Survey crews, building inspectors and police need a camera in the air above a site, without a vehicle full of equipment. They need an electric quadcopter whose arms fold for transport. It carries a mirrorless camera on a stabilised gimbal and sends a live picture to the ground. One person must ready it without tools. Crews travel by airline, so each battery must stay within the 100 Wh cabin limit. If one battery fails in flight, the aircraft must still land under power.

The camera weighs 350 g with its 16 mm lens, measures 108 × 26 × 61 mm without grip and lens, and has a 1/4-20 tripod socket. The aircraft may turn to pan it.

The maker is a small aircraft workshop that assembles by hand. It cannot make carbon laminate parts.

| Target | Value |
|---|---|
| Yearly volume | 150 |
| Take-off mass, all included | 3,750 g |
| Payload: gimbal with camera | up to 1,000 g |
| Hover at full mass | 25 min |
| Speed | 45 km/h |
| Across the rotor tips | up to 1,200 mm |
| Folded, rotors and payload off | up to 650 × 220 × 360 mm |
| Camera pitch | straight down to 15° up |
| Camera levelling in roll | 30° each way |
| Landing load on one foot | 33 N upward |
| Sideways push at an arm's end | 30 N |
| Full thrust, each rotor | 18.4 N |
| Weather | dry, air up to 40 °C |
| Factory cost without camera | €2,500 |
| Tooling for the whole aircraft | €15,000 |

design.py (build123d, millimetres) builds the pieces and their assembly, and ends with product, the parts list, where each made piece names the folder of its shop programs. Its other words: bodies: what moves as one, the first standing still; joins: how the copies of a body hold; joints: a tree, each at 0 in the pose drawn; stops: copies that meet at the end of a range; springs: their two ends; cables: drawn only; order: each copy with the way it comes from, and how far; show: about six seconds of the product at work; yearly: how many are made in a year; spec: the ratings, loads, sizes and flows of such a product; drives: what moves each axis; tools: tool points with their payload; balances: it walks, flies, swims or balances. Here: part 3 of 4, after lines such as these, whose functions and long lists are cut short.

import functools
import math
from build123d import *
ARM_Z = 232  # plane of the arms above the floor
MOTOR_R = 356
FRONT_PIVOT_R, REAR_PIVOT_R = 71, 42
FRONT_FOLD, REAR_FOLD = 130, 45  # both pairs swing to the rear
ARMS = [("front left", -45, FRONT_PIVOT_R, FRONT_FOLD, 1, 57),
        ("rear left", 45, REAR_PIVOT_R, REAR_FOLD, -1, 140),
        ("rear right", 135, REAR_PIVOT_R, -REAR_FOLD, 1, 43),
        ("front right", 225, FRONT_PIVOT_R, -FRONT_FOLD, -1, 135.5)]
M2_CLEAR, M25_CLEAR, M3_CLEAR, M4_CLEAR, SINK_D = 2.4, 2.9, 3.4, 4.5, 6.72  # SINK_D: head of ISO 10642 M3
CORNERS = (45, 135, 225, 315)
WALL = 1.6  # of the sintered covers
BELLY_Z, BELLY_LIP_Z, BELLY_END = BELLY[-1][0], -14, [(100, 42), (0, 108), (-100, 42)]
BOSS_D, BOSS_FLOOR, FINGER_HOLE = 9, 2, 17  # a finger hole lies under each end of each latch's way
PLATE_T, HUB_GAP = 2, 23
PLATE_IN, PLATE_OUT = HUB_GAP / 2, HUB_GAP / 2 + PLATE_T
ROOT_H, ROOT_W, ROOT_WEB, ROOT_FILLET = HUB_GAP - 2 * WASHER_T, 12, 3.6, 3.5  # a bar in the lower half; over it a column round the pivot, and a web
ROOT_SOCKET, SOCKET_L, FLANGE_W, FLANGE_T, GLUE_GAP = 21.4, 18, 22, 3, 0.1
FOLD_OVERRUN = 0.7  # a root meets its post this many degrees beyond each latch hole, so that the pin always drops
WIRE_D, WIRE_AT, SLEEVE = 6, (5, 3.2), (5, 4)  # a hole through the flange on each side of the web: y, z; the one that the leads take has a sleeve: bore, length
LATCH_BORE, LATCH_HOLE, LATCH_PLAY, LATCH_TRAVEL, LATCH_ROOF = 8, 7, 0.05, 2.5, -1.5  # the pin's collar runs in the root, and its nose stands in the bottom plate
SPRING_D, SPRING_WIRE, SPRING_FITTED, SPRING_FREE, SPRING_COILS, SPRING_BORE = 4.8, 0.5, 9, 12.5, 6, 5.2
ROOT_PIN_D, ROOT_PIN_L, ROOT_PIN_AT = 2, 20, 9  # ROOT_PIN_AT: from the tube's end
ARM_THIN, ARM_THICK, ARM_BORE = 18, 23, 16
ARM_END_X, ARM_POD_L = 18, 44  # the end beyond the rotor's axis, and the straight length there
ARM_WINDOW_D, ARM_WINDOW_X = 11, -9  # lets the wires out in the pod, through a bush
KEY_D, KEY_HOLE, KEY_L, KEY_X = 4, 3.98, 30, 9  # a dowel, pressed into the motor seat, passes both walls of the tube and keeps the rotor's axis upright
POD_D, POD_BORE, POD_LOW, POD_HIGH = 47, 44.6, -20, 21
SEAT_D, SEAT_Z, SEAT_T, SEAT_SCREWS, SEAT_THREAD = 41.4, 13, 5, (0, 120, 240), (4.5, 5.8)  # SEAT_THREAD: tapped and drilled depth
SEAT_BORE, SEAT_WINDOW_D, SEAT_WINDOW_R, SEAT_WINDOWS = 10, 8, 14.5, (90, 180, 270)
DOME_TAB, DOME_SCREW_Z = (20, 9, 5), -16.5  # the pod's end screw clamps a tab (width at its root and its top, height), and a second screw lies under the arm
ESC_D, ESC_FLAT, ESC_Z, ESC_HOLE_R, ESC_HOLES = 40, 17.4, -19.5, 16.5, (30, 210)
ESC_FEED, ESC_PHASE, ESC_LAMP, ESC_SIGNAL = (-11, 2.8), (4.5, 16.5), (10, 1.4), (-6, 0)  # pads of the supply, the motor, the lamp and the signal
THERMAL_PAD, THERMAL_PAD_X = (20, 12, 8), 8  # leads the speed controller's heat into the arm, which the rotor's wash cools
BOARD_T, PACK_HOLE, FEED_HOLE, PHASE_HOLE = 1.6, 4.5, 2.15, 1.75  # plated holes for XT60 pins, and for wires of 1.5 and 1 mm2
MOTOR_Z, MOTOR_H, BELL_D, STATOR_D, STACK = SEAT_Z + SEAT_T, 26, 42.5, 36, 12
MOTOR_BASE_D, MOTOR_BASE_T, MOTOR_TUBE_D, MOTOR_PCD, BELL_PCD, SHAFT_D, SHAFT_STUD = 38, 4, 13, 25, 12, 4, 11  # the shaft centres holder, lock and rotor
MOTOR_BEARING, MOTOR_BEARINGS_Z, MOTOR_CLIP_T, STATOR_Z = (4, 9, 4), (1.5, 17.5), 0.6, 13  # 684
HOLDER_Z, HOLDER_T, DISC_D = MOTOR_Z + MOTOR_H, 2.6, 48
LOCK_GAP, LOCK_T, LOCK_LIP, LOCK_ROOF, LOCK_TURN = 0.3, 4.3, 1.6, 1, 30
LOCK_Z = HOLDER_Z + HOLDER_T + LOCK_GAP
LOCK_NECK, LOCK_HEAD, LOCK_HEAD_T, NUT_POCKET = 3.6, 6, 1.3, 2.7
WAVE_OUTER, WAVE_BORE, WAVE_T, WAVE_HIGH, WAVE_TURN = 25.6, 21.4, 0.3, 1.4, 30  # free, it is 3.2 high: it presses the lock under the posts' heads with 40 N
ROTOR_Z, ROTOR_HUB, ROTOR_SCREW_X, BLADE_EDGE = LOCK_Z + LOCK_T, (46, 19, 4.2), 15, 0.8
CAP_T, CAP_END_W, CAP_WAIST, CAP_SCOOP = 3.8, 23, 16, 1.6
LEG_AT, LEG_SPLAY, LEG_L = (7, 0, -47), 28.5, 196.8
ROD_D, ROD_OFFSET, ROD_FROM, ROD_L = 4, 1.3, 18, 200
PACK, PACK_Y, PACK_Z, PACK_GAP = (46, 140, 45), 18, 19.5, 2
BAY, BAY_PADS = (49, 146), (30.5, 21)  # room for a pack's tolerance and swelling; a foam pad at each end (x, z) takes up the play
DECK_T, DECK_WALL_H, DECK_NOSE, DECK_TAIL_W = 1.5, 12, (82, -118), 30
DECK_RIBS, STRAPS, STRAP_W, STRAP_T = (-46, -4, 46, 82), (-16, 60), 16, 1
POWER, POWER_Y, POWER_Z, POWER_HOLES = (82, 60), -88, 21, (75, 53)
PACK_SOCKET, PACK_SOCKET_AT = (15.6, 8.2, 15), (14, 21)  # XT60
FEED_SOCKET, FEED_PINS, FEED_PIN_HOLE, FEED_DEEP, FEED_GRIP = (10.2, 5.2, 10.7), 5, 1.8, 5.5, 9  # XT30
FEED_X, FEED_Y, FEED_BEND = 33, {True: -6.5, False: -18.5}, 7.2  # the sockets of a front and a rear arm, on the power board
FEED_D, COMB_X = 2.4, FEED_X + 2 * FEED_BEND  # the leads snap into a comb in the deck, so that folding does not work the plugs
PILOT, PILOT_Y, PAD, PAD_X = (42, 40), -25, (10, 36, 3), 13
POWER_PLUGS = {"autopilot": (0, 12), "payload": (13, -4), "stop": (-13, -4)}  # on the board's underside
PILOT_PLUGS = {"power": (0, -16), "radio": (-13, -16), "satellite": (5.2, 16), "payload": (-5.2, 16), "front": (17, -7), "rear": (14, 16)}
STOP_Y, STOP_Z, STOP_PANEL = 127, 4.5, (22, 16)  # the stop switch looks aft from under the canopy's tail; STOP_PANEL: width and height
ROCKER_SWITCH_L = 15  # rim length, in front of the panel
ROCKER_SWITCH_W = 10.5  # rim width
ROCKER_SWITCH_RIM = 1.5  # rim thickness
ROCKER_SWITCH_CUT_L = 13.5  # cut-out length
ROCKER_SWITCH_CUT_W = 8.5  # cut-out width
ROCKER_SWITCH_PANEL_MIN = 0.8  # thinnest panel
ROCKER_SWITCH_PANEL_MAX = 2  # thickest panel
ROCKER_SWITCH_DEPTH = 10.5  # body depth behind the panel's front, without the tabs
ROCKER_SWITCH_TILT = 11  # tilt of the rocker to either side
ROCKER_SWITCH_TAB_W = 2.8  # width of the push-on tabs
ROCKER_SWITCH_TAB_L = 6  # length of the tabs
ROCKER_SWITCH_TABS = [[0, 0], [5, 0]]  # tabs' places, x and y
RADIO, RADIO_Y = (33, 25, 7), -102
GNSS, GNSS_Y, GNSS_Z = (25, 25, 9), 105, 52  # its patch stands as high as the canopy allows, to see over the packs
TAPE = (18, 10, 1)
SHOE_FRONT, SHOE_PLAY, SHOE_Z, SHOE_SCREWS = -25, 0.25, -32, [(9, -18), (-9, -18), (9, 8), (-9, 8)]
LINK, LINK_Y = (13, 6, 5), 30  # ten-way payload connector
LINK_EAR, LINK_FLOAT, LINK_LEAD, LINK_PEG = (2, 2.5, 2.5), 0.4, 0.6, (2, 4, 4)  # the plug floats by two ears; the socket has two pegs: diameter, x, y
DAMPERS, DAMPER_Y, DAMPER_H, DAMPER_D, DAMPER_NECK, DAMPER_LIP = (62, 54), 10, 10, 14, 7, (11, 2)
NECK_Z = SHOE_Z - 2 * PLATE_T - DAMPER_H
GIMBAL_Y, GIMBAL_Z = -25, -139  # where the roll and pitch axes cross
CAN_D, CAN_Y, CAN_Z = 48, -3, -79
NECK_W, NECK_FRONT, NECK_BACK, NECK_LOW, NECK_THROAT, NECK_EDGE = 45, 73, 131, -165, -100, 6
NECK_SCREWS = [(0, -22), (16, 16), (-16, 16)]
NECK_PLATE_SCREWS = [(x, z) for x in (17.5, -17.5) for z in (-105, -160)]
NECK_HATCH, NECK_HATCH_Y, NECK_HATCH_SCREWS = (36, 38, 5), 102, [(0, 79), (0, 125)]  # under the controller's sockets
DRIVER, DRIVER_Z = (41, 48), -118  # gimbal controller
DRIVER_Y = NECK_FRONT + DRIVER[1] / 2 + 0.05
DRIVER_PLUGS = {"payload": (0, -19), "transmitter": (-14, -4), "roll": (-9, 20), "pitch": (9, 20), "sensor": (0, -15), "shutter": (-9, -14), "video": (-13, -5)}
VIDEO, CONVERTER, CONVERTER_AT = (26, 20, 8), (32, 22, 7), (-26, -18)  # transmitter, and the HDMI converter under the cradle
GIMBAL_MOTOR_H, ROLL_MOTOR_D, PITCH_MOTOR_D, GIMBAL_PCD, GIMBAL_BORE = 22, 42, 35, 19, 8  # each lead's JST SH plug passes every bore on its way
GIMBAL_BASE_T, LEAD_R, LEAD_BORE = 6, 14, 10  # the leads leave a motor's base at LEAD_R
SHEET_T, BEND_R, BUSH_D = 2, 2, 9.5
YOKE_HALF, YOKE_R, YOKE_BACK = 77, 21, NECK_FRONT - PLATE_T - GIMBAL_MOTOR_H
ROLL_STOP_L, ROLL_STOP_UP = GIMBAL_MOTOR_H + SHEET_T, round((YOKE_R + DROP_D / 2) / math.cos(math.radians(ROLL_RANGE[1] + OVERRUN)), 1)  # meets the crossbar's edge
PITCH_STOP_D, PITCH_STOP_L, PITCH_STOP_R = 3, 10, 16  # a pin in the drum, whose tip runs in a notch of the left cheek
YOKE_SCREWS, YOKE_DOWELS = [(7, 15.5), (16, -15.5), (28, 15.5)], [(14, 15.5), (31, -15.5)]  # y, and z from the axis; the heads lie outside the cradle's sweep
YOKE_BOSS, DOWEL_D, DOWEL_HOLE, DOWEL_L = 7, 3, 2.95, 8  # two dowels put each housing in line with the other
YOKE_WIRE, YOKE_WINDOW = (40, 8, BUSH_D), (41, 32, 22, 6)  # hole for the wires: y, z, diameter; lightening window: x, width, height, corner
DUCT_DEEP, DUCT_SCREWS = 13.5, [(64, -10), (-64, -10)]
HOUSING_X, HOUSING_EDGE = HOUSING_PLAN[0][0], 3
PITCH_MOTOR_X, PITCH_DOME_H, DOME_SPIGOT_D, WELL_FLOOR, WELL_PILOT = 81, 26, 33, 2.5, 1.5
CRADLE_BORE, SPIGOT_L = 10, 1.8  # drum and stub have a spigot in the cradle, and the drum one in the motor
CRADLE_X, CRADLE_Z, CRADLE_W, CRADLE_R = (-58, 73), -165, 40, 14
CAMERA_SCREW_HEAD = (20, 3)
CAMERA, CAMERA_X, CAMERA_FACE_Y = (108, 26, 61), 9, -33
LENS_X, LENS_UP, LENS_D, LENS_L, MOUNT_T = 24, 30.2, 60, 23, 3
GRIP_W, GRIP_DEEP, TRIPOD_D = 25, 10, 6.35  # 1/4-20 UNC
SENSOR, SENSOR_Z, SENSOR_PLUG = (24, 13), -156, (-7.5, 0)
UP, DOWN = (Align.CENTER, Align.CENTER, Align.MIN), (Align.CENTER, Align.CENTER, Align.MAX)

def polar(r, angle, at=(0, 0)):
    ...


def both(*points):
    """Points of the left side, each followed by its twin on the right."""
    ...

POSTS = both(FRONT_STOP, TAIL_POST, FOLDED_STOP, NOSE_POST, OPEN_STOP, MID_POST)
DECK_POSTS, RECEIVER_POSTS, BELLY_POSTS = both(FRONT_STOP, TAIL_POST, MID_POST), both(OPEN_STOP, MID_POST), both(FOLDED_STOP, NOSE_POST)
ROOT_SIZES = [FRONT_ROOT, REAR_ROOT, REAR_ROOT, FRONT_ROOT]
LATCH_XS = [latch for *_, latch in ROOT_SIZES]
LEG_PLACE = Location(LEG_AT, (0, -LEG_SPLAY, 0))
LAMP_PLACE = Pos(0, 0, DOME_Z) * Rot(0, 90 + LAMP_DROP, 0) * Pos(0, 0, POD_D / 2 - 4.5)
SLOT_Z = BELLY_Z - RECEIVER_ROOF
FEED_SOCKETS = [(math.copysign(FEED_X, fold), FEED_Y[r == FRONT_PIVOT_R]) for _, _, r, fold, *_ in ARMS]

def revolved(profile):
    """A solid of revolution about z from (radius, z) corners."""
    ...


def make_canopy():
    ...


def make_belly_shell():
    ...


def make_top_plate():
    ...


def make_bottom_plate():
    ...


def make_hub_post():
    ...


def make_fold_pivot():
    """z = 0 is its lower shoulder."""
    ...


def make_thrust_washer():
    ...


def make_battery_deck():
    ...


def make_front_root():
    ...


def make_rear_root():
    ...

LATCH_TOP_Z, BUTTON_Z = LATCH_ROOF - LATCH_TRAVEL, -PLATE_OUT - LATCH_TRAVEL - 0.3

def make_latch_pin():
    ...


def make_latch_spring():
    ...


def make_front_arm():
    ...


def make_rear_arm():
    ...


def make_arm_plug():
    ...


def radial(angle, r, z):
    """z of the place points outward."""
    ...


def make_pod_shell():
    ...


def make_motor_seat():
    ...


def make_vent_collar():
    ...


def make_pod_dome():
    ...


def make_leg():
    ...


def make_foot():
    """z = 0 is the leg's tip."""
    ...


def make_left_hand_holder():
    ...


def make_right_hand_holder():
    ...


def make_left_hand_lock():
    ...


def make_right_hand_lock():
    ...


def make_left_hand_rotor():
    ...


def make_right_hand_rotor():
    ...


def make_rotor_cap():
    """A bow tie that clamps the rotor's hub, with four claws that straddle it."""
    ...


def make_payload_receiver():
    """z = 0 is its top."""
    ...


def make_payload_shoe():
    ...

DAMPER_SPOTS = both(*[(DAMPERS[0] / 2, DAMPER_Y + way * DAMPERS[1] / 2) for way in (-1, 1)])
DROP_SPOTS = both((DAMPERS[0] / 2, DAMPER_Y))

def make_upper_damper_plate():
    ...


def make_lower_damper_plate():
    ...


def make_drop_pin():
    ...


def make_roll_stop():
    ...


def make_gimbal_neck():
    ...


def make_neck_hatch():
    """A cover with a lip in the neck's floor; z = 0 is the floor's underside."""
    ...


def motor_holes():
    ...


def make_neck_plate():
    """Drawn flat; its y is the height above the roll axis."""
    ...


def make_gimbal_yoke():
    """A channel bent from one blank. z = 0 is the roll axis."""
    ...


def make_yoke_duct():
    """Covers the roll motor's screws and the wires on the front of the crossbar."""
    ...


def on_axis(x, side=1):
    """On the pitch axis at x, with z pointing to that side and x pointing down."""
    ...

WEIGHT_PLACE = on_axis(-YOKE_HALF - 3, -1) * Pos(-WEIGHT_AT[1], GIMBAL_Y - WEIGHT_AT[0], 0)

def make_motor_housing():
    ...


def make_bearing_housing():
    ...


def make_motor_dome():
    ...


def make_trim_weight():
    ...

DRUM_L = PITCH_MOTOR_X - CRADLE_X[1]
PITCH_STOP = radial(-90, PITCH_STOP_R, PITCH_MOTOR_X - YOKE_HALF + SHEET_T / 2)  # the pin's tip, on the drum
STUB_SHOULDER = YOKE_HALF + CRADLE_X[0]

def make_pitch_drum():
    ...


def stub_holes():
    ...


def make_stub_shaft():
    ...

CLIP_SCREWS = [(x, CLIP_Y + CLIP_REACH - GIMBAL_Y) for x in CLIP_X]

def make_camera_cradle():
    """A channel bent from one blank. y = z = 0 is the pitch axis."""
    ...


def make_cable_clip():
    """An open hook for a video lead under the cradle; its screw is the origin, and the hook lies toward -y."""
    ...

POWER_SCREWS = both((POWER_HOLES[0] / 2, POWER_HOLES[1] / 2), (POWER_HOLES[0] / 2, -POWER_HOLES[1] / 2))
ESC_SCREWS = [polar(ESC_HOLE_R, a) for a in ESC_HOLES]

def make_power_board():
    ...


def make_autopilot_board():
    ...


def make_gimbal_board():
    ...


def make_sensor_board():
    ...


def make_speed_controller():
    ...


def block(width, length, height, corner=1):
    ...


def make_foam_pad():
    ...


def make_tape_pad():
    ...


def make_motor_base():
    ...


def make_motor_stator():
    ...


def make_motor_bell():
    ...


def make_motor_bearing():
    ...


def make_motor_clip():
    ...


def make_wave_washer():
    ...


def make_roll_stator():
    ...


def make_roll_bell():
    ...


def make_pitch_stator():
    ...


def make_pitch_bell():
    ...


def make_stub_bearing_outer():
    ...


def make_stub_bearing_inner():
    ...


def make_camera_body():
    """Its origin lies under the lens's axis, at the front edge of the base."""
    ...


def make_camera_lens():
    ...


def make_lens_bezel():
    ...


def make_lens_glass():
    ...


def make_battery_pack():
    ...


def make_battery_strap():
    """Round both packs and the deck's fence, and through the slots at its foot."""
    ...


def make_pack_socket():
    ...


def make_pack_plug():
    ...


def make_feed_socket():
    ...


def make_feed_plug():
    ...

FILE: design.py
def make_rocker_switch_housing():
    with BuildPart() as housing:
        with Locations((0, 0, ROCKER_SWITCH_RIM / 2)):
            Box(ROCKER_SWITCH_L, ROCKER_SWITCH_W, ROCKER_SWITCH_RIM)
        fillet(housing.edges().filter_by(Axis.Z), 1)
        chamfer(housing.faces().sort_by(Axis.Z)[-1].edges(), 0.5)
        with Locations((0, 0, -ROCKER_SWITCH_DEPTH / 2)):
            Box(ROCKER_SWITCH_CUT_L - 0.3, ROCKER_SWITCH_CUT_W - 0.3, ROCKER_SWITCH_DEPTH)
        with BuildSketch(Plane.XZ):  # snap wedges at both ends; their slopes take every panel thickness
            end = ROCKER_SWITCH_CUT_L / 2 - 0.2
            Polygon((end, -ROCKER_SWITCH_PANEL_MIN), (end + 0.75, -ROCKER_SWITCH_PANEL_MAX - 0.4), (end, -ROCKER_SWITCH_DEPTH * 0.65), align=None)
            mirror(about=Plane.YZ)
        extrude(amount=ROCKER_SWITCH_CUT_W * 0.22, both=True)
        with Locations((0, 0, -2.5 - ROCKER_SWITCH_L / 10)):  # well for the rocker
            Box(ROCKER_SWITCH_CUT_L - 2.3, ROCKER_SWITCH_CUT_W - 1.7, ROCKER_SWITCH_L, align=(Align.CENTER, Align.CENTER, Align.MIN), mode=Mode.SUBTRACT)
        with Locations(Location((0, 0, ROCKER_SWITCH_RIM / 2), (90, 0, 0))):
            Cylinder(0.65, ROCKER_SWITCH_CUT_W - 0.8, mode=Mode.SUBTRACT)  # the rocker's pivots snap in here
        with Locations(*[(x, y, -ROCKER_SWITCH_DEPTH - ROCKER_SWITCH_TAB_L / 2) for x, y in ROCKER_SWITCH_TABS]):
            Box(0.8, ROCKER_SWITCH_TAB_W, ROCKER_SWITCH_TAB_L)
        with Locations(*[Location((x, y, -ROCKER_SWITCH_DEPTH - ROCKER_SWITCH_TAB_L * 0.6), (0, 90, 0)) for x, y in ROCKER_SWITCH_TABS]):
            Cylinder(ROCKER_SWITCH_TAB_W / 7, 2, mode=Mode.SUBTRACT)
    return housing.part


def make_rocker_switch_rocker():
    r, slope = ROCKER_SWITCH_CUT_L / 2 - 1.3, math.tan(math.radians(ROCKER_SWITCH_TILT))
    top = ROCKER_SWITCH_RIM / 2 + 0.3  # height of the V's bottom above the pivot
    with BuildPart() as level:
        with BuildSketch(Plane.XZ):
            Circle(r)
            Polygon((0, top), (r, top + r * slope), (r, -2), (-r, -2), (-r, top + r * slope), align=None, mode=Mode.INTERSECT)
        extrude(amount=ROCKER_SWITCH_CUT_W / 2 - 1, both=True)
        with Locations(Location((0, 0, 0), (90, 0, 0))):
            Cylinder(0.6, ROCKER_SWITCH_CUT_W - 0.9)
        with BuildSketch(Plane(Location((0.55 * r, 0, top + 0.55 * r * slope), (0, -ROCKER_SWITCH_TILT, 0)))):
            Rectangle(r * 0.4, 0.6)  # I: on
        extrude(amount=-0.2, mode=Mode.SUBTRACT)
        with BuildSketch(Plane(Location((-0.55 * r, 0, top + 0.55 * r * slope), (0, ROCKER_SWITCH_TILT, 0)))):
            Circle(r * 0.2)  # O: off
            Circle(r * 0.2 - 0.5, mode=Mode.SUBTRACT)
        extrude(amount=-0.2, mode=Mode.SUBTRACT)
    with BuildPart() as rocker:  # drawn off, its O end pressed
        with Locations(Location((0, 0, ROCKER_SWITCH_RIM / 2), (0, -ROCKER_SWITCH_TILT, 0))):
            add(level.part)
    return rocker.part


def make_payload_socket():
    with BuildPart() as socket:
        Box(LINK[0], LINK[1] + 2, LINK[2], align=(Align.CENTER, Align.MIN, Align.MAX))
        with Locations((0, 0, -LINK[2] / 2)):
            Box(LINK[0] - 2, 4, LINK[2] - 2, align=(Align.CENTER, Align.MIN, Align.CENTER), mode=Mode.SUBTRACT)
        chamfer(socket.faces().sort_by(Axis.Y)[0].inner_wires()[0].edges(), LINK_LEAD)
        with Locations(*both(LINK_PEG[1:])):
            Cylinder(LINK_PEG[0] / 2, 2, align=UP)
    return socket.part


def make_payload_plug():
    with BuildPart() as plug:
        with Locations((0, 0, -LINK[2] / 2)):
            Box(LINK[0] - 2.1, 3.8, LINK[2] - 2.1, align=(Align.CENTER, Align.MIN, Align.CENTER))
            chamfer(plug.edges().group_by(Axis.Y)[-1], LINK_LEAD)
            Box(LINK[0], LINK[1], LINK[2] - 2 * LINK_FLOAT, align=(Align.CENTER, Align.MAX, Align.CENTER))
        with Locations((0, -LINK[1], SHOE_Z + LINK_FLOAT + SHOE_PLAY - SLOT_Z)):  # the shoe hangs SHOE_PLAY lower under its load
            Box(LINK[0] + 2 * LINK_EAR[0], LINK_EAR[1], LINK_EAR[2] - SHOE_PLAY, align=(Align.CENTER, Align.MIN, Align.MIN))
    return plug.part


def module(size, can):
    """A small board with a shield can or a ceramic patch on it."""
    with BuildPart() as part:
        Box(size[0], size[1], BOARD_T, align=UP)
        Box(size[0] - 2 * can, size[1] - 2 * can, size[2], align=UP)
    return part.part


def make_radio():
    return module(RADIO, 2)


def make_satellite_receiver():
    return module(GNSS, 3)


def make_video_transmitter():
    return module(VIDEO, 1.5)


def make_video_converter():
    return module(CONVERTER, 1)


def make_damper():
    neck, (lip, lip_t), ball, high = DAMPER_NECK / 2, DAMPER_LIP, DAMPER_D / 2, DAMPER_H / 2
    with BuildPart() as damper:
        with BuildSketch(Plane.XZ):
            with BuildLine():
                for way in (1, -1):
                    Polyline(*[(r, way * z) for r, z in ((lip / 2, high), (neck, high), (neck, high + PLATE_T), (lip / 2, high + PLATE_T), (lip / 2 - 1, high + PLATE_T + lip_t), (2, high + PLATE_T + lip_t), (2, high - 1.5))])
                ThreePointArc((lip / 2, high), (ball, 0), (lip / 2, -high))
                ThreePointArc((2, high - 1.5), (ball - 2.2, 0), (2, 1.5 - high))
            make_face()
        revolve(axis=Axis.Z)
    return damper.part


def make_thermal_pad():
    """As it sits on the speed controller, squeezed by the arm."""
    blank = block(*THERMAL_PAD)
    with BuildPart() as pad:
        add(blank)
        with Locations(Location((0, 0, -ESC_Z - BOARD_T), (0, 90, 0))):
            Cylinder(ARM_THICK / 2, ARM_POD_L, mode=Mode.SUBTRACT)
    return pad.part


def rod(d, length):
    with BuildPart() as part:
        Cylinder(d / 2, length, align=UP)
        chamfer(part.edges().filter_by(GeomType.CIRCLE), 0.25)
    return part.part


def make_leg_rod():
    return rod(ROD_D, ROD_L)


def make_pitch_stop():
    return rod(PITCH_STOP_D, PITCH_STOP_L)


def make_pod_key():
    return rod(KEY_D, KEY_L)


def make_yoke_dowel():
    return rod(DOWEL_D, DOWEL_L)


def make_root_pin():
    return rod(ROOT_PIN_D, ROOT_PIN_L)


def bush(hole, bore, length):
    """A flanged nylon bush that keeps wires off a metal edge; the flange lies under z = 0."""
    d = hole - 0.1
    return revolved([(bore / 2 + 0.4, -0.8), (d / 2 + 0.7, -0.8), (d / 2 + 0.7, 0), (d / 2, 0), (d / 2, length - 0.3), (d / 2 - 0.3, length), (bore / 2, length), (bore / 2, -0.4)])


def make_seat_bush():
    return bush(SEAT_WINDOW_D, SEAT_WINDOW_D - 1.6, SEAT_T)


def make_shaft_bush():
    return bush(GIMBAL_BORE, GIMBAL_BORE - 1.6, SHEET_T)


def make_root_sleeve():
    with BuildPart() as sleeve:
        Cylinder(WIRE_D / 2 - 0.05, SLEEVE[1], align=UP)
        Cylinder(SLEEVE[0] / 2, SLEEVE[1], align=UP, mode=Mode.SUBTRACT)
    return sleeve.part


def make_arm_bush():
    return bush(ARM_WINDOW_D, ARM_WINDOW_D - 2, 3.5)


def make_gimbal_bush():
    return bush(BUSH_D, GIMBAL_BORE, SHEET_T)


def make_lamp():
    with BuildPart() as lamp:
        Cylinder(3 / 2, 5.2, align=UP)
        fillet(lamp.edges().group_by(Axis.Z)[-1], 1.4)
        Cylinder(3.8 / 2, 1, align=UP)
        Box(0.5, 3, 4, align=DOWN)
    return lamp.part


# ================================================================ screws and nuts
def screw(d, length, head, high, style):
    """The head bears on z = 0; a countersunk head lies flush with it."""
    tip = (0.1 * d, -length, 0.8 * d) if style == "tapping" else (0.38 * d, -length, 0.12 * d)
    shank = [(0, -length), tip[:2], (d / 2, tip[2] - length)]
    crown = {"sunk": [(d / 2, -high), (head / 2, 0), (0, 0)], "cap": [(d / 2, 0), (head / 2, 0), (head / 2, high - 0.2), (head / 2 - 0.2, high), (0, high)]}
    with BuildPart() as part:
        with BuildSketch(Plane.XZ):
            with BuildLine():
                if style in crown:
                    Polyline(*shank, *crown[style], close=True)
                else:
                    Polyline((0.2 * head, high), (0, high), *shank, (d / 2, 0), (head / 2, 0), (head / 2, 0.15 * high))
                    ThreePointArc((head / 2, 0.15 * high), (0.38 * head, 0.65 * high), (0.2 * head, high))
            make_face()
        revolve(axis=Axis.Z)
        with BuildSketch(Plane.XY.offset(0 if style == "sunk" else high)):
            RegularPolygon(0.31 * d, 6, major_radius=False)
        extrude(amount=-0.6 * high, mode=Mode.SUBTRACT)
    return part.part


def make_cap_nut():
    with BuildPart() as nut:
        with BuildSketch():
            RegularPolygon(5.5 / 2, 6, major_radius=False)
            Circle(3 / 2, mode=Mode.SUBTRACT)
        extrude(amount=2.4)
    return nut.part


def make_hub_screw():
    return screw(3, 8, 5.7, 1.65, "button")


def make_pod_end_screw():
    return screw(4, 8, 7.6, 2.2, "button")


def make_seat_screw():
    return screw(2, 6, 4, 1.6, "pan")


def make_holder_screw():
    return screw(3, 6, SINK_D, 1.86, "sunk")


def make_cap_screw():
    return screw(3, 12, SINK_D, 1.86, "sunk")


def make_receiver_screw():
    return screw(3, 20, SINK_D, 1.86, "sunk")


def make_gimbal_screw():
    return screw(2.5, 6, 4.7, 1.4, "button")


def make_drum_screw():
    return screw(2.5, 14, 4.5, 2.5, "cap")


def make_small_tapping_screw():
    return screw(2.2, 6.5, 4.2, 1.8, "tapping")


def make_large_tapping_screw():
    return screw(2.9, 9.5, 5.5, 2.4, "tapping")


def make_camera_screw():
    return screw(TRIPOD_D, 6.5, *CAMERA_SCREW_HEAD, "cap")


def make_pivot_screw():
    return screw(3, 8, 6.9, 1.65, "button")


# ================================================================ places
HUB, FLIP = Pos(0, 0, ARM_Z), Rot(180, 0, 0)
ROOTS = [HUB * Rot(0, 0, bearing) * Pos(r, 0, 0) for _, bearing, r, *_ in ARMS]
PODS = [HUB * Rot(0, 0, bearing) * Pos(MOTOR_R, 0, 0) for _, bearing, *_ in ARMS]
HEADS = [HUB * Pos(*polar(MOTOR_R, bearing)) * Rot(0, 0, blades) for _, bearing, *_, blades in ARMS]
LEGS = [pod * LEG_PLACE for pod in PODS]
POWER_TOP = HUB * Pos(0, POWER_Y, POWER_Z + BOARD_T)
PACK_PLUGS = [POWER_TOP * Pos(x, y, 0) * Rot(0, 0, 0 if x > 0 else 180) for x, y in both(PACK_SOCKET_AT)]
FEED_PLUGS = [POWER_TOP * Pos(x, y, 0) * Rot(0, 0, 90) for x, y in FEED_SOCKETS]
LATCHES = [root * Pos(x, 0, 0) for root, x in zip(ROOTS, LATCH_XS)]
TUBE_ENDS = [root * Pos(flange + FLANGE_T, 0, 0) for root, (_, flange, _) in zip(ROOTS, ROOT_SIZES)]
STOP_SWITCH = HUB * Pos(0, STOP_Y, STOP_Z) * Rot(-90, 0, 0)
GIMBAL = HUB * Pos(0, 0, GIMBAL_Z)
FORWARD = Rot(90, 0, 0)  # turns z to the nose
ROLL_MOTOR = GIMBAL * Pos(0, NECK_FRONT - PLATE_T, 0) * FORWARD
PITCH_MOTOR = GIMBAL * on_axis(PITCH_MOTOR_X + GIMBAL_MOTOR_H, -1)
STUB = GIMBAL * on_axis(CRADLE_X[0], -1)
LENS = HUB * Pos(LENS_X, CAMERA_FACE_Y - MOUNT_T, CRADLE_Z + LENS_UP) * FORWARD
SENSOR_SEAT = HUB * Pos(CRADLE_X[0] + SHEET_T, GIMBAL_Y, SENSOR_Z) * Rot(0, 90, 0) * Rot(0, 0, 90)
CLIPS = [HUB * Pos(x, GIMBAL_Y + y, CRADLE_Z - SHEET_T) for x, y in CLIP_SCREWS]
CONVERTER_SEAT = HUB * Pos(*CONVERTER_AT, CRADLE_Z - SHEET_T) * FLIP
BARE_POSTS = [p for p in POSTS if p not in DECK_POSTS]
FREE_POSTS = [p for p in POSTS if p not in RECEIVER_POSTS + BELLY_POSTS]

if __name__ == "__main__":
    post, washer, front_root, rear_root, latch, spring = make_hub_post(), make_thrust_washer(), make_front_root(), make_rear_root(), make_latch_pin(), make_latch_spring()
    front_arm, rear_arm, root_pin, plug, pod_shell, seat = make_front_arm(), make_rear_arm(), make_root_pin(), make_arm_plug(), make_pod_shell(), make_motor_seat()

    collar, dome, controller, lamp, leg, leg_rod, foot = make_vent_collar(), make_pod_dome(), make_speed_controller(), make_lamp(), make_leg(), make_leg_rod(), make_foot()
    base, windings, bell, bearing, motor_clip = make_motor_base(), make_motor_stator(), make_motor_bell(), make_motor_bearing(), make_motor_clip()
    left_holder, left_lock, left_rotor, cap = make_left_hand_holder(), make_left_hand_lock(), make_left_hand_rotor(), make_rotor_cap()
    right_holder, right_lock, right_rotor = make_right_hand_holder(), make_right_hand_lock(), make_right_hand_rotor()
    pack, strap, pack_socket, pack_plug, pad, tape, damper = make_battery_pack(), make_battery_strap(), make_pack_socket(), make_pack_plug(), make_foam_pad(), make_tape_pad(), make_damper()
    hub_screw, end_screw, seat_screw, holder_screw, cap_screw, cap_nut = make_hub_screw(), make_pod_end_screw(), make_seat_screw(), make_holder_screw(), make_cap_screw(), make_cap_nut()
    pivot, pivot_screw, receiver_screw, gimbal_screw, drum_screw = make_fold_pivot(), make_pivot_screw(), make_receiver_screw(), make_gimbal_screw(), make_drum_screw()
    small_screw, large_screw, cable_clip, drop_pin = make_small_tapping_screw(), make_large_tapping_screw(), make_cable_clip(), make_drop_pin()
    seat_bush, gimbal_bush, arm_bush, sleeve, pod_key, dowel = make_seat_bush(), make_gimbal_bush(), make_arm_bush(), make_root_sleeve(), make_pod_key(), make_yoke_dowel()
    feed_socket, feed_plug, wave_washer, thermal_pad = make_feed_socket(), make_feed_plug(), make_wave_washer(), make_thermal_pad()
    assembly = Compound(children=[
        HUB * Pos(0, 0, -PLATE_OUT) * make_bottom_plate(),  # Bottom plate-1
        HUB * Pos(0, 0, PLATE_IN) * make_top_plate(),  # Top plate-1
        *[HUB * Pos(x, y, -PLATE_IN) * post for x, y in POSTS],  # Hub post
        *[HUB * Pos(x, y, -PLATE_OUT) * FLIP * hub_screw for x, y in FREE_POSTS],  # Hub screw
        *[HUB * Pos(x, y, PLATE_OUT) * hub_screw for x, y in BARE_POSTS],  # Hub screw
        *[HUB * Pos(x, y, PLATE_OUT + DECK_T) * hub_screw for x, y in DECK_POSTS],  # Hub screw
        *[HUB * Pos(x, y, -PLATE_OUT - BOSS_FLOOR) * FLIP * hub_screw for x, y in BELLY_POSTS],  # Hub screw
        HUB * make_belly_shell(),  # Belly shell-1
        HUB * make_battery_deck(),  # Battery deck-1
        HUB * make_canopy(),  # Canopy-1
        *[HUB * Pos(x, y, PACK_Z) * pack for x, y in both(((PACK[0] + PACK_GAP) / 2, PACK_Y))],  # Battery pack
        *[HUB * Pos(0, y, 0) * strap for y in STRAPS],  # Battery strap
        HUB * Pos(0, POWER_Y, POWER_Z) * make_power_board(),  # Power board-1
        *[place * pack_socket for place in PACK_PLUGS],  # Pack socket
        *[place * Pos(0, 0, PACK_SOCKET[2]) * pack_plug for place in PACK_PLUGS],  # Pack plug
        *[place * feed_socket for place in FEED_PLUGS],  # Feed socket
        *[place * Pos(0, 0, FEED_SOCKET[2]) * feed_plug for place in FEED_PLUGS],  # Feed plug
        STOP_SWITCH * make_rocker_switch_housing(),  # Stop switch-1
        STOP_SWITCH * make_rocker_switch_rocker(),  # Stop rocker-1
        *[HUB * Pos(x, y, -PLATE_IN) * pad for x, y in both((PAD_X, PILOT_Y))],  # Foam pad
        *[HUB * Pos(x, PACK_Y + end * BAY[1] / 2, z) * Rot(90 * end, 0, 90) * pad for end in (1, -1) for x, z in both(BAY_PADS)],  # Foam pad
        HUB * Pos(0, PILOT_Y, PAD[2] - PLATE_IN) * make_autopilot_board(),  # Autopilot board-1
        HUB * Pos(0, RADIO_Y, -PLATE_IN) * tape,  # Tape pad-1
        HUB * Pos(0, RADIO_Y, TAPE[2] - PLATE_IN) * make_radio(),  # Radio-1
        HUB * Pos(0, GNSS_Y + 3, GNSS_Z) * tape,  # Tape pad-2
        HUB * Pos(0, GNSS_Y, GNSS_Z + TAPE[2]) * make_satellite_receiver(),  # Satellite receiver-1
        *[place * Pos(0, 0, -PLATE_IN) * pivot for place in ROOTS],  # Fold pivot
        *[place * turn * Pos(0, 0, PLATE_OUT) * pivot_screw for turn in (FLIP, Pos()) for place in ROOTS],  # Pivot screw
        *[place * Pos(0, 0, z) * washer for place in ROOTS for z in (-PLATE_IN, ROOT_H / 2)],  # Thrust washer
        *[place * front_root for place in ROOTS[::3]],  # Front root
        *[place * rear_root for place in ROOTS[1:3]],  # Rear root
        *[place * latch for place in LATCHES],  # Latch pin
        *[place * Pos(0, 0, LATCH_ROOF - SPRING_FITTED) * spring for place in LATCHES],  # Latch spring
        *[place * Pos(ROOT_PIN_AT, 0, -ROOT_PIN_L / 2) * root_pin for place in TUBE_ENDS],  # Root pin
        *[place * Location((0, math.copysign(WIRE_AT[0], fold), WIRE_AT[1]), (0, -90, 0)) * sleeve for place, (_, _, _, fold, *_) in zip(TUBE_ENDS, ARMS)],  # Root sleeve
        *[place * radial(0, 0, 0) * front_arm for place in TUBE_ENDS[::3]],  # Front arm
        *[place * radial(0, 0, 0) * rear_arm for place in TUBE_ENDS[1:3]],  # Rear arm
        *[place * Pos(ARM_WINDOW_X, 0, -ARM_THICK / 2) * arm_bush for place in PODS],  # Arm bush
        *[place * radial(0, ARM_END_X, 0) * plug for place in PODS],  # Arm plug
        *[place * pod_shell for place in PODS],  # Pod shell
        *[place * radial(0, POD_D / 2, 0) * end_screw for place in PODS],  # Pod end screw
        *[place * collar for place in PODS],  # Vent collar
        *[place * Pos(0, 0, SEAT_Z) * seat for place in PODS],  # Motor seat
        *[place * Pos(0, SEAT_WINDOW_R, SEAT_Z) * seat_bush for place in PODS],  # Seat bush
        *[place * Pos(KEY_X, 0, MOTOR_Z - KEY_L - 0.2) * pod_key for place in PODS],  # Pod key
        *[place * radial(a, POD_D / 2, SEAT_Z + SEAT_T / 2) * seat_screw for place in PODS for a in SEAT_SCREWS],  # Seat screw
        *[place * Pos(*polar(MOTOR_PCD / 2, a), SEAT_Z) * FLIP * hub_screw for place in PODS for a in CORNERS],  # Motor screw
        *[place * Pos(0, 0, MOTOR_Z) * base for place in PODS],  # Motor base
        *[place * Pos(0, 0, MOTOR_Z + STATOR_Z) * windings for place in PODS],  # Motor stator
        *[place * Pos(0, 0, MOTOR_Z + z) * bearing for place in PODS for z in MOTOR_BEARINGS_Z],  # Motor bearing
        *[place * Pos(0, 0, MOTOR_Z) * bell for place in HEADS],  # Motor bell
        *[place * Pos(0, 0, MOTOR_Z + MOTOR_BEARINGS_Z[0] - MOTOR_CLIP_T - 0.03) * motor_clip for place in HEADS],  # Motor clip
        *[place * Pos(0, 0, HOLDER_Z) * left_holder for place in HEADS[1::2]],  # Left hand holder
        *[place * Pos(0, 0, HOLDER_Z) * right_holder for place in HEADS[::2]],  # Right hand holder
        *[place * Pos(x, y, HOLDER_Z + HOLDER_T) * holder_screw for place in HEADS for x, y in both((BELL_PCD / 2, 0))],  # Holder screw
        *[place * Pos(0, 0, LOCK_Z - WAVE_HIGH) * Rot(0, 0, WAVE_TURN) * wave_washer for place in HEADS],  # Wave washer
        *[place * Pos(0, 0, LOCK_Z) * left_lock for place in HEADS[1::2]],  # Left hand lock
        *[place * Pos(0, 0, LOCK_Z) * right_lock for place in HEADS[::2]],  # Right hand lock
        *[place * Pos(0, 0, ROTOR_Z) * left_rotor for place in HEADS[1::2]],  # Left hand rotor
        *[place * Pos(0, 0, ROTOR_Z) * right_rotor for place in HEADS[::2]],  # Right hand rotor
        *[place * Pos(0, 0, ROTOR_Z + ROTOR_HUB[2]) * cap for place in HEADS],  # Rotor cap
        *[place * Pos(x, y, ROTOR_Z + ROTOR_HUB[2] + CAP_T) * cap_screw for place in HEADS for x, y in both((ROTOR_SCREW_X, 0))],  # Cap screw
        *[place * Pos(x, y, LOCK_Z + NUT_POCKET) * Rot(180, 0, 30) * cap_nut for place in HEADS for x, y in both((ROTOR_SCREW_X, 0))],  # Cap nut
        *[place * dome for place in PODS],  # Pod dome
        *[place * radial(180, POD_D / 2, DOME_SCREW_Z) * small_screw for place in PODS],  # Dome screw
        *[place * Pos(0, 0, ESC_Z) * controller for place in PODS],  # Speed controller
        *[place * Pos(THERMAL_PAD_X, 0, ESC_Z + BOARD_T) * thermal_pad for place in PODS],  # Thermal pad
        *[place * Pos(x, y, ESC_Z + BOARD_T) * small_screw for place in PODS for x, y in ESC_SCREWS],  # Board screw
        *[POWER_TOP * Pos(x, y, 0) * small_screw for x, y in POWER_SCREWS],  # Board screw
        *[place * LAMP_PLACE * lamp for place in PODS],  # Lamp
        *[place * leg for place in LEGS],  # Leg
        *[place * Pos(ROD_OFFSET, 0, ROD_FROM - ROD_L) * leg_rod for place in LEGS],  # Leg rod
        *[place * Pos(0, 0, -LEG_L) * foot for place in LEGS],  # Foot
        HUB * Pos(0, 0, BELLY_Z) * make_payload_receiver(),  # Payload receiver-1
        *[HUB * Pos(x, y, SLOT_Z) * FLIP * receiver_screw for x, y in RECEIVER_POSTS],  # Receiver screw
        HUB * Pos(0, LINK_Y, SLOT_Z) * make_payload_socket(),  # Payload socket-1
        HUB * Pos(0, LINK_Y, SLOT_Z) * make_payload_plug(),  # Payload plug-1
        HUB * make_payload_shoe(),  # Payload shoe-1
        HUB * Pos(0, 0, SHOE_Z - PLATE_T) * make_upper_damper_plate(),  # Upper damper plate-1
        *[HUB * Pos(x, y, SHOE_Z - PLATE_T) * FLIP * small_screw for x, y in SHOE_SCREWS],  # Shoe screw
        *[HUB * Pos(x, y, SHOE_Z - PLATE_T - DAMPER_H / 2) * damper for x, y in DAMPER_SPOTS],  # Damper
        HUB * Pos(0, 0, NECK_Z) * make_lower_damper_plate(),  # Lower damper plate-1
        *[HUB * Pos(x, y, SHOE_Z - PLATE_T) * FLIP * drop_pin for x, y in DROP_SPOTS],  # Drop pin
        *[HUB * Pos(x, y, SHOE_Z) * hub_screw for x, y in DROP_SPOTS],  # Stop screw
        *[HUB * Pos(x, y, NECK_Z + PLATE_T) * large_screw for x, y in NECK_SCREWS],  # Neck screw
        HUB * make_gimbal_neck(),  # Gimbal neck-1
        HUB * Pos(0, 0, NECK_LOW) * make_neck_hatch(),  # Neck hatch-1
        *[HUB * Pos(x, y, NECK_LOW - WALL) * FLIP * small_screw for x, y in NECK_HATCH_SCREWS],  # Hatch screw
        HUB * Pos(0, CAN_Y - 2, CAN_Z + WALL) * tape,  # Tape pad-3
        HUB * Pos(0, CAN_Y - 2, CAN_Z + WALL + TAPE[2]) * make_video_transmitter(),  # Video transmitter-1
        HUB * Pos(0, DRIVER_Y, DRIVER_Z) * make_gimbal_board(),  # Gimbal board-1
        ROLL_MOTOR * Pos(0, 0, -PLATE_T) * make_neck_plate(),  # Neck plate-1
        *[ROLL_MOTOR * Pos(x, z - GIMBAL_Z, 0) * small_screw for x, z in NECK_PLATE_SCREWS],  # Housing screw
        ROLL_MOTOR * Pos(0, ROLL_STOP_UP, 0) * make_roll_stop(),  # Roll stop-1
        ROLL_MOTOR * Pos(0, ROLL_STOP_UP, -PLATE_T) * FLIP * hub_screw,  # Stop screw-3
        ROLL_MOTOR * make_roll_stator(),  # Roll stator-1
        ROLL_MOTOR * make_roll_bell(),  # Roll bell-1
        *[ROLL_MOTOR * Pos(x, y, -PLATE_T) * FLIP * gimbal_screw for x, y in motor_holes()],  # Gimbal screw
        *[ROLL_MOTOR * Pos(x, y, GIMBAL_MOTOR_H + SHEET_T) * gimbal_screw for x, y in motor_holes()],  # Gimbal screw
        GIMBAL * make_gimbal_yoke(),  # Gimbal yoke-1
        GIMBAL * make_yoke_duct(),  # Yoke duct-1
        *[GIMBAL * Pos(x, YOKE_BACK, z) * FORWARD * FLIP * small_screw for x, z in DUCT_SCREWS],  # Housing screw
        GIMBAL * make_motor_housing(),  # Motor housing-1
        GIMBAL * make_bearing_housing(),  # Bearing housing-1
        *[GIMBAL * Location((side * (YOKE_HALF - SHEET_T), y, z), (0, -90 * side, 0)) * small_screw for side in (1, -1) for y, z in YOKE_SCREWS],  # Housing screw
        *[GIMBAL * Location((side * (YOKE_HALF - SHEET_T), y, z), (0, 90 * side, 0)) * dowel for side in (1, -1) for y, z in YOKE_DOWELS],  # Yoke dowel
        GIMBAL * on_axis(HOUSING_X) * make_motor_dome(),  # Motor dome-1
        PITCH_MOTOR * make_pitch_stator(),  # Pitch stator-1
        PITCH_MOTOR * make_pitch_bell(),  # Pitch bell-1
        *[PITCH_MOTOR * Pos(x, y, -WELL_FLOOR) * FLIP * gimbal_screw for x, y in motor_holes()],  # Gimbal screw
        PITCH_MOTOR * Pos(0, 0, GIMBAL_MOTOR_H) * make_pitch_drum(),  # Pitch drum-1
        PITCH_MOTOR * Pos(0, 0, GIMBAL_MOTOR_H) * PITCH_STOP * FLIP * make_pitch_stop(),  # Pitch stop-1
        *[PITCH_MOTOR * Pos(x, y, GIMBAL_MOTOR_H + DRUM_L + SHEET_T) * drum_screw for x, y in motor_holes()],  # Drum screw
        STUB * make_stub_shaft(),  # Stub shaft-1
        STUB * Pos(0, 0, -SPIGOT_L) * make_shaft_bush(),  # Shaft bush-1
        *[STUB * Pos(x, y, -SHEET_T) * FLIP * gimbal_screw for x, y in stub_holes()],  # Gimbal screw
        STUB * Pos(0, 0, STUB_SHOULDER) * make_stub_bearing_outer(),  # Stub bearing outer-1
        STUB * Pos(0, 0, STUB_SHOULDER) * make_stub_bearing_inner(),  # Stub bearing inner-1
        GIMBAL * WEIGHT_PLACE * make_trim_weight(),  # Trim weight-1
        GIMBAL * Pos(0, GIMBAL_Y, 0) * make_camera_cradle(),  # Camera cradle-1
        *[GIMBAL * Location((side * YOKE_HALF, *YOKE_WIRE[:2]), (0, -90 * side, 0)) * gimbal_bush for side in (1, -1)],  # Gimbal bush
        *[ROLL_MOTOR * Pos(0, y, -PLATE_T) * gimbal_bush for y in (-LEAD_R, 0)],  # Gimbal bush
        ROLL_MOTOR * Pos(0, 0, GIMBAL_MOTOR_H + SHEET_T) * FLIP * gimbal_bush,  # Gimbal bush-5
        *[place * cable_clip for place in CLIPS],  # Cable clip
        *[place * Pos(0, 0, SHEET_T) * small_screw for place in CLIPS],  # Clip screw
        SENSOR_SEAT * tape,  # Tape pad-4
        SENSOR_SEAT * Pos(0, 0, TAPE[2]) * make_sensor_board(),  # Sensor board-1
        CONVERTER_SEAT * tape,  # Tape pad-5
        CONVERTER_SEAT * Pos(0, 0, TAPE[2]) * make_video_converter(),  # Video converter-1
        HUB * Pos(LENS_X, CAMERA_FACE_Y, CRADLE_Z) * make_camera_body(),  # Camera body-1
        LENS * make_camera_lens(),  # Camera lens-1
        LENS * Pos(0, 0, LENS_L - 5) * make_lens_bezel(),  # Lens bezel-1
        LENS * Pos(0, 0, LENS_L - 4.2) * make_lens_glass(),  # Lens glass-1
        HUB * Pos(LENS_X, GIMBAL_Y, CRADLE_Z - SHEET_T) * FLIP * make_camera_screw(),  # Camera screw-1
    ])


# ================================================================ product
def copies(name, first, count=1):
    return [f"{name}-{n}" for n in range(first, first + count)]


def spot(place, *point):
    return [round(v, 2) for v in (place * Pos(*point)).position]


def way(place, *direction):
    return [round(v, 4) for v in (place * Pos(*direction)).position - place.position]


def made(folder, material, finish, **more):
    return {"folder": folder, "material": material, "finish": finish, **more}


def bought(name, material, finish, grams, **more):
    return {"bought": name, "material": material, "finish": finish, "grams": grams, **more}


def thread(d, pitch, places, start, end, male=False):
    return [{"male": male, "d": d, "pitch": pitch, "from": [x, y, start], "to": [x, y, end]} for x, y in places]


def put(names, source=None, travel=60, **more):
    return {"put": [names] if isinstance(names, str) else names, **({"from": source, "travel": travel} if source else {}), **more}


def arm_copy(name, k):
    """The copy on arm k of a piece that is handed, or that differs between front and rear."""
    if name in ("arm", "root"):
        return f"{ARMS[k][0].split()[0].title()} {name}-{k // 2 + 1}"
    return f"{'Right' if ARMS[k][4] > 0 else 'Left'} hand {name}-{k // 2 + 1}"


def each(k, *names, count=1):
    return [copy for name in names for copy in copies(name, k * count + 1, count)]


def one(k, name):
    return f"{name}-{k + 1}"


ABOVE, BELOW, AHEAD, BEHIND, PORT, STARBOARD = [0, 0, 1], [0, 0, -1], [0, -1, 0], [0, 1, 0], [1, 0, 0], [-1, 0, 0]
NYLON, LAMINATE, ALLOY, SHEET = "PA12", "phenolic laminate", "aluminium 6061-T6", "aluminium 5052-H32"
BLACK, CARBON, SLATE, GREY = "#1f1f21 plastic", "#2b2a2a plastic", "#3d404a plastic", "#4b4a4a plastic"
MOTOR = "brushless outrunner motor 3612, 470 KV, 14.8 V, 25 A, shaft 4"
ROLL = "brushless gimbal motor 42 x 22 with encoder, hollow shaft, 12 V 1 A"
PITCH = "brushless gimbal motor 35 x 22 with encoder, hollow shaft, 12 V 0.8 A"
CAMERA_UNIT = "mirrorless camera 24 MP with 16 mm lens and its own battery"
STOP = "rectangular rocker switch 15 x 10.5, cut-out 13.5 x 8.5, 1-pole, 3 A"
FOLD_STOPS = [("Hub post-1", "Hub post-1"), ("Hub post-9", "Hub post-5"), ("Hub post-10", "Hub post-6"), ("Hub post-2", "Hub post-2")]


def arm_bodies(k):
    name = ARMS[k][0]
    fixed = each(k, "Root pin", "Root sleeve", "Latch spring", "Arm plug", "Arm bush", "Pod key", "Pod shell", "Pod end screw", "Vent collar", "Motor seat", "Seat bush", "Motor base", "Motor stator", "Pod dome", "Dome screw", "Speed controller", "Thermal pad", "Lamp", "Leg", "Leg rod", "Foot")
    turning = each(k, "Motor bell", "Motor clip", "Wave washer", "Rotor cap") + each(k, "Holder screw", "Cap screw", "Cap nut", count=2)
    return {f"arm {name}": [arm_copy("root", k), arm_copy("arm", k)] + fixed + each(k, "Motor bearing", "Board screw", count=2) + each(k, "Seat screw", count=3) + each(k, "Motor screw", count=4),
            f"latch {name}": each(k, "Latch pin"),
            f"rotor {name}": turning + [arm_copy(piece, k) for piece in ("holder", "lock", "rotor")]}


def arm_joints(k):
    name, _, _, fold, hand, _ = ARMS[k]
    rear, other = (ARMS[1][0], ARMS[2][0]) if fold > 0 else (ARMS[2][0], ARMS[1][0])
    first = {f"latch {name}": LATCH_TRAVEL, f"rotor {other}": 90}
    if name != rear:
        first |= {f"latch {rear}": LATCH_TRAVEL, f"fold {rear}": REAR_FOLD}
    return [{"name": f"fold {name}", "type": "hinge", "on": "frame", "moves": f"arm {name}", "at": spot(ROOTS[k], 0, 0, 0), "axis": [0, 0, math.copysign(1, fold)], "range": [-FOLD_OVERRUN, abs(fold) + FOLD_OVERRUN],
             "after": first, "holds_by": [one(k, "Latch pin"), "Bottom plate-1"]},
            {"name": f"latch {name}", "type": "slide", "on": f"arm {name}", "moves": f"latch {name}", "at": spot(LATCHES[k], 0, 0, LATCH_TOP_Z), "axis": ABOVE, "range": [0, LATCH_TRAVEL]},
            {"name": f"rotor {name}", "type": "hinge", "on": f"arm {name}", "moves": f"rotor {name}", "at": spot(PODS[k], 0, 0, MOTOR_Z + STATOR_Z), "axis": [0, 0, hand]}]


def arm_stops(k):
    name, root = ARMS[k][0], arm_copy("root", k)
    return [{"joint": f"fold {name}", "at": -FOLD_OVERRUN, "between": [root, FOLD_STOPS[k][0]]}, {"joint": f"fold {name}", "at": abs(ARMS[k][3]) + FOLD_OVERRUN, "between": [root, FOLD_STOPS[k][1]]},
            {"joint": f"latch {name}", "at": 0, "between": [one(k, "Latch pin"), "Bottom plate-1"]}, {"joint": f"latch {name}", "at": LATCH_TRAVEL, "between": [one(k, "Latch pin"), root]}]


def arm_joins(k):
    root, tube, holder = [arm_copy(piece, k) for piece in ("root", "arm", "holder")]
    pairs = [("Pod key", "Motor seat", "press"), ("Seat bush", "Motor seat", "glue"), ("Lamp", "Pod dome", "glue"), ("Leg", "Pod dome", "snap"), ("Leg rod", "Leg", "glue"), ("Foot", "Leg", "glue"),
             ("Thermal pad", "Speed controller", "glue"), ("Feed plug", "Feed socket", "press")]  # the plug holds by its sprung contacts
    return ([[one(k, a), one(k, b), how] for a, b, how in pairs] + [[copy, tube, "glue"] for copy in [root, *each(k, "Arm plug", "Pod shell", "Arm bush")]]
            + [[one(k, "Root pin"), root, "press"], [one(k, "Root sleeve"), root, "glue"], [one(k, "Feed socket"), "Power board-1", "solder"], [one(k, "Wave washer"), holder, "snap"],
               [arm_copy("lock", k), holder, "snap"]])  # a bayonet, locked by its pawls


def arm_steps(k):
    name, pod = ARMS[k][0], PODS[k]
    out, back = way(pod, 1, 0, 0), way(pod, -1, 0, 0)
    motor = each(k, "Motor base", "Motor stator", "Motor bell", "Motor clip") + each(k, "Motor bearing", count=2)
    return [{"group": f"arm {name}", "steps": [
        put(arm_copy("root", k)), put(one(k, "Root sleeve"), out, 30), put(arm_copy("arm", k), out, 30), put(one(k, "Root pin"), ABOVE, 30), put(one(k, "Arm plug"), out, 15), put(one(k, "Pod shell"), out, 55), put(one(k, "Arm bush"), BELOW, 15),
        put(one(k, "Vent collar"), ABOVE, 20),
        {"group": f"motor {name}", "steps": [put(one(k, "Motor seat")), put(one(k, "Pod key"), BELOW, 10), put(one(k, "Seat bush"), BELOW, 10), put(motor, ABOVE, 15), put(each(k, "Motor screw", count=4), BELOW, 15)]},
        put(f"@motor {name}", ABOVE, 55),
        *[put(copy, way(pod, *polar(1, a), 0), 12) for copy, a in zip(each(k, "Seat screw", count=3), SEAT_SCREWS)],
        put(arm_copy("holder", k), ABOVE, 15), put(each(k, "Holder screw", count=2), ABOVE, 15), put(one(k, "Wave washer"), ABOVE, 15),
        {"group": f"dome {name}", "steps": [put(one(k, "Pod dome")), put(one(k, "Lamp"), path=[way(pod * LAMP_PLACE, 0, 0, -5.5), [0, 0, 30]]), put(one(k, "Speed controller"), ABOVE, 30), put(each(k, "Board screw", count=2), ABOVE, 15),
                                            put(one(k, "Thermal pad"), ABOVE, 30)]},
        put(f"@dome {name}", BELOW, 35), put(one(k, "Pod end screw"), out, 15), put(one(k, "Dome screw"), back, 12)]}, put(f"@arm {name}", ABOVE, 80)]


def leg_steps(k):
    name, down = ARMS[k][0], way(LEGS[k], 0, 0, -1)
    return [{"group": f"leg {name}", "steps": [put(one(k, "Leg")), put(one(k, "Leg rod"), down, 220), put(one(k, "Foot"), down, 30)]}, put(f"@leg {name}", down, 35)]


def rotor_steps(k):
    name, hand = ARMS[k][0], ARMS[k][4]
    return [{"group": f"rotor {name}", "steps": [put(arm_copy("lock", k)), put(each(k, "Cap nut", count=2), BELOW, 10), put(arm_copy("rotor", k), ABOVE, 15), put(one(k, "Rotor cap"), ABOVE, 15), put(each(k, "Cap screw", count=2), ABOVE, 20)]},
            put(f"@rotor {name}", ABOVE, 40, turn={"at": spot(PODS[k], 0, 0, LOCK_Z), "axis": [0, 0, hand], "angle": LOCK_TURN})]


def for_arms(items):
    return [item for k in range(len(ARMS)) for item in items(k)]


GIMBAL_STEPS = [
    put("Gimbal neck-1"), put("Tape pad-3", ABOVE, 40), put("Video transmitter-1", ABOVE, 40), put("Gimbal board-1", AHEAD, 50),
    {"group": "roll motor", "steps": [put("Neck plate-1"), put(copies("Gimbal bush", 3, 2), BEHIND, 10), put(["Roll stator-1", "Roll bell-1"], AHEAD, 15), put(copies("Gimbal screw", 1, 4), BEHIND, 15),
                                      put("Roll stop-1", AHEAD, 30), put("Stop screw-3", BEHIND, 15)]},
    put("@roll motor", AHEAD, 20), put(copies("Housing screw", 1, 4), AHEAD, 40),
    put("Lower damper plate-1", ABOVE, 15), put(copies("Neck screw", 1, 3), ABOVE, 15), put(copies("Damper", 1, 4), ABOVE, 15),
    {"group": "shoe", "steps": [put("Payload shoe-1"), put("Payload plug-1", BELOW, 15), put("Upper damper plate-1", BELOW, 15), put(copies("Shoe screw", 1, 4), BELOW, 15)]},
    put("@shoe", ABOVE, 15), put(copies("Drop pin", 1, 2), BELOW, 25), put(copies("Stop screw", 1, 2), ABOVE, 15),
    {"group": "yoke", "steps": [
        put("Gimbal yoke-1"), put("Gimbal bush-1", PORT, 10), put("Gimbal bush-2", STARBOARD, 10), put("Gimbal bush-5", AHEAD, 10),
        {"group": "motor side", "steps": [put("Motor housing-1"), put(copies("Yoke dowel", 1, 2), STARBOARD, 15), put(["Pitch stator-1", "Pitch bell-1"], STARBOARD, 35), put(copies("Gimbal screw", 9, 4), PORT, 20),
                                          put("Motor dome-1", PORT, 15)]},
        put("@motor side", PORT, 15), put(copies("Housing screw", 7, 3), STARBOARD, 15)]},
    put("@yoke", AHEAD, 20), put(copies("Gimbal screw", 5, 4), AHEAD, 15), put("Yoke duct-1", path=[[0, -2, 0], [0, 0, -60]]), put(copies("Housing screw", 5, 2), BEHIND, 15),
    {"group": "drum", "steps": [put("Pitch drum-1"), put("Pitch stop-1", BEHIND, 15)]},
    put("@drum", STARBOARD, 20), put("Camera cradle-1", path=[[-3, 0, 0], [0, 0, -60]]), put(copies("Drum screw", 1, 4), STARBOARD, 20),
    {"group": "stub", "steps": [put("Stub shaft-1"), put("Shaft bush-1", PORT, 10), put(["Stub bearing outer-1", "Stub bearing inner-1"], STARBOARD, 15)]},
    put("@stub", STARBOARD, 30), put(copies("Gimbal screw", 13, 3), PORT, 15),
    {"group": "bearing side", "steps": [put("Bearing housing-1"), put("Trim weight-1", PORT, 35), put(copies("Yoke dowel", 3, 2), PORT, 15)]},
    put("@bearing side", STARBOARD, 15), put(copies("Housing screw", 10, 3), PORT, 15),
    put("Tape pad-4", PORT, 15), put("Sensor board-1", PORT, 15), put("Tape pad-5", BELOW, 15), put("Video converter-1", BELOW, 15),
    put(copies("Cable clip", 1, 2), BELOW, 15), put(copies("Clip screw", 1, 2), ABOVE, 10),
    put(["Camera body-1", "Camera lens-1", "Lens bezel-1", "Lens glass-1"], AHEAD, 70), put("Camera screw-1", BELOW, 15),
    put("Neck hatch-1", BELOW, 15), put(copies("Hatch screw", 1, 2), BELOW, 15)]


def lead(d, finish, *stretches):
    """A cable through stretches of (body, place, points); at each point it heads along the circle through that point and its neighbours."""
    points = [(body, (place * Pos(*p)).position) for body, place, spots in stretches for p in spots]
    chords = [end - start for (_, start), (_, end) in zip(points, points[1:])]
    heads = [(before / before.length ** 2 + after / after.length ** 2).normalized() for before, after in zip(chords, chords[1:])]
    first, last = [2 * head.dot(chord.normalized()) * chord.normalized() - head for head, chord in ((heads[0], chords[0]), (heads[-1], chords[-1]))]
    return {"d": d, "finish": finish, "through": [[body, [round(v, 2) for v in at], [round(v, 3) for v in head]] for (body, at), head in zip(points, [first, *heads, last])]}


def pilot_plug(name):
    """A lead rises from its socket on the autopilot."""
    x, y = PILOT_PLUGS[name]
    return [(x, PILOT_Y + y, PAD[2] - PLATE_IN + BOARD_T + up) for up in (0, 5)]


def driver_plug(name, side, base=0):
    """A lead leaves its socket on the top (1) or the underside (-1) of the gimbal board."""
    x, y = DRIVER_PLUGS[name]
    return [(x, DRIVER_Y + y, DRIVER_Z - base + BOARD_T * (side > 0) + side * out) for out in (0, 8)]


def power_plug(name):
    """A lead drops from its socket under the power board."""
    x, y = POWER_PLUGS[name]
    return [(x, POWER_Y + y, POWER_Z - down) for down in (0, 7)]


# The left arms' leads between the plates, by front or rear, and by plus (1), minus (-1) or signal (0)
LANES = {(True, 1): [(46.3, -95.3, 6.5), (43, -87, 2.2), (41, -68, 1.8)], (True, -1): [(46.6, -90.3, 8), (43.3, -82, 4.7), (41, -68, 4.4)], (True, 0): [(19.5, -35, 3), (27, -43, 3.3), (35, -47, 3.1)],
         (False, 1): [(45, -108, 5.5), (37.5, -101.5, 2), (29, -89, 4.5), (24.8, -66, 8), (24.8, -22, 8), (23, 2, 3.5), (21.8, 18, 1.8)],
         (False, -1): [(45.2, -103, 8), (39, -98, 5.5), (31.5, -86, 7), (27.5, -66, 8), (27.5, -22, 8), (25, 2, 6), (21.8, 18, 4.4)], (False, 0): [(15, -5, 2.6), (17.5, 5, 3.1), (19.3, 18, 3.1)]}
WIRE_SPOTS = {1: (8, 4.8, 2), -1: (8, 4.8, 4.4), 0: (9.9, 6.4, 3.2)}  # radius round the column, y in the flange, z

def arm_cables(k):
    """The leads pass the column on the side toward which the arm folds, so folding unwinds them and only gives slack."""
    name, _, pivot_r, fold, *_ = ARMS[k]
    body, side, front, top, flange = f"arm {name}", math.copysign(1, fold), pivot_r == FRONT_PIVOT_R, ESC_Z + BOARD_T, ROOT_SIZES[k][1]
    plug_top, cables = POWER_Z + BOARD_T + FEED_SOCKET[2] + FEED_GRIP, []
    for lane, d, colour in ((1, FEED_D, "red"), (-1, FEED_D, "black"), (0, 1.4, "white")):
        (r, y, z), pin_y = WIRE_SPOTS[lane], POWER_Y + FEED_Y[front] - lane * FEED_PINS / 2
        bow = [(x, pin_y, up) for x, up in [polar(FEED_BEND, a, (FEED_X + FEED_BEND, plug_top)) for a in (180, 135, 90, 45, 0)]] + [(COMB_X, pin_y, up) for up in (30, PLATE_OUT + 1)]
        hub = (bow if lane else pilot_plug("front" if front else "rear")) + LANES[front, lane]
        turns = (((210, 170, 130, 90) if lane else (170, 130, 90)) if front else (130, 95))
        arm = [(*polar(r, a), z) for a in turns] + [(14, y + 1.6, z)] * (not front) + [(flange, y, z), (flange + FLANGE_T + 1, y - 0.2, z - 0.3), (flange + FLANGE_T + ROOT_PIN_AT, y - 1.6, z - 2.4), (flange + 40, 2 * lane + 1, z - 3)]
        if lane:
            pod = [(-150, 0, -3 * lane)] * (side < 0) + [(-50, 3 * lane, 0), (-21, 2.6 * lane, 1), (-10.6, 2.3 * lane, -9), (ESC_FEED[0], ESC_FEED[1] * lane, top)]
        else:
            pod = [(-150, 3 * side, 3), (-50, 0, 3.5), (-17, 0, 3.5), (*ESC_SIGNAL, -8), (*ESC_SIGNAL, top)]
        cables.append(lead(d, f"{colour} rubber", ("frame", HUB, [(side * x, y, z) for x, y, z in hub]), (body, ROOTS[k], [(x, side * y, z) for x, y, z in arm]), (body, PODS[k], pod)))
    for n, colour in zip((-1, 0, 1), ("red", "black", "blue")):
        cables.append(lead(1.8, f"{colour} rubber", (body, PODS[k], [(ESC_PHASE[0] * n, ESC_PHASE[1], top), (ESC_PHASE[0] * n, ESC_PHASE[1], -10), *[(1.9 * n, SEAT_WINDOW_R + 0.8 - abs(n), z) for z in (8, MOTOR_Z + STATOR_Z - STACK / 2 - 2)]])))
    for n, colour in ((1, "red"), (-1, "black")):
        cables.append(lead(0.8, f"{colour} rubber", (body, PODS[k], [(ESC_LAMP[0], ESC_LAMP[1] * n, ESC_Z), (ESC_LAMP[0], ESC_LAMP[1] * n, ESC_Z - 3)]), (body, PODS[k] * LAMP_PLACE, [(0, 1.2 * n, -5), (0, 1.2 * n, -3)])))
    return cables
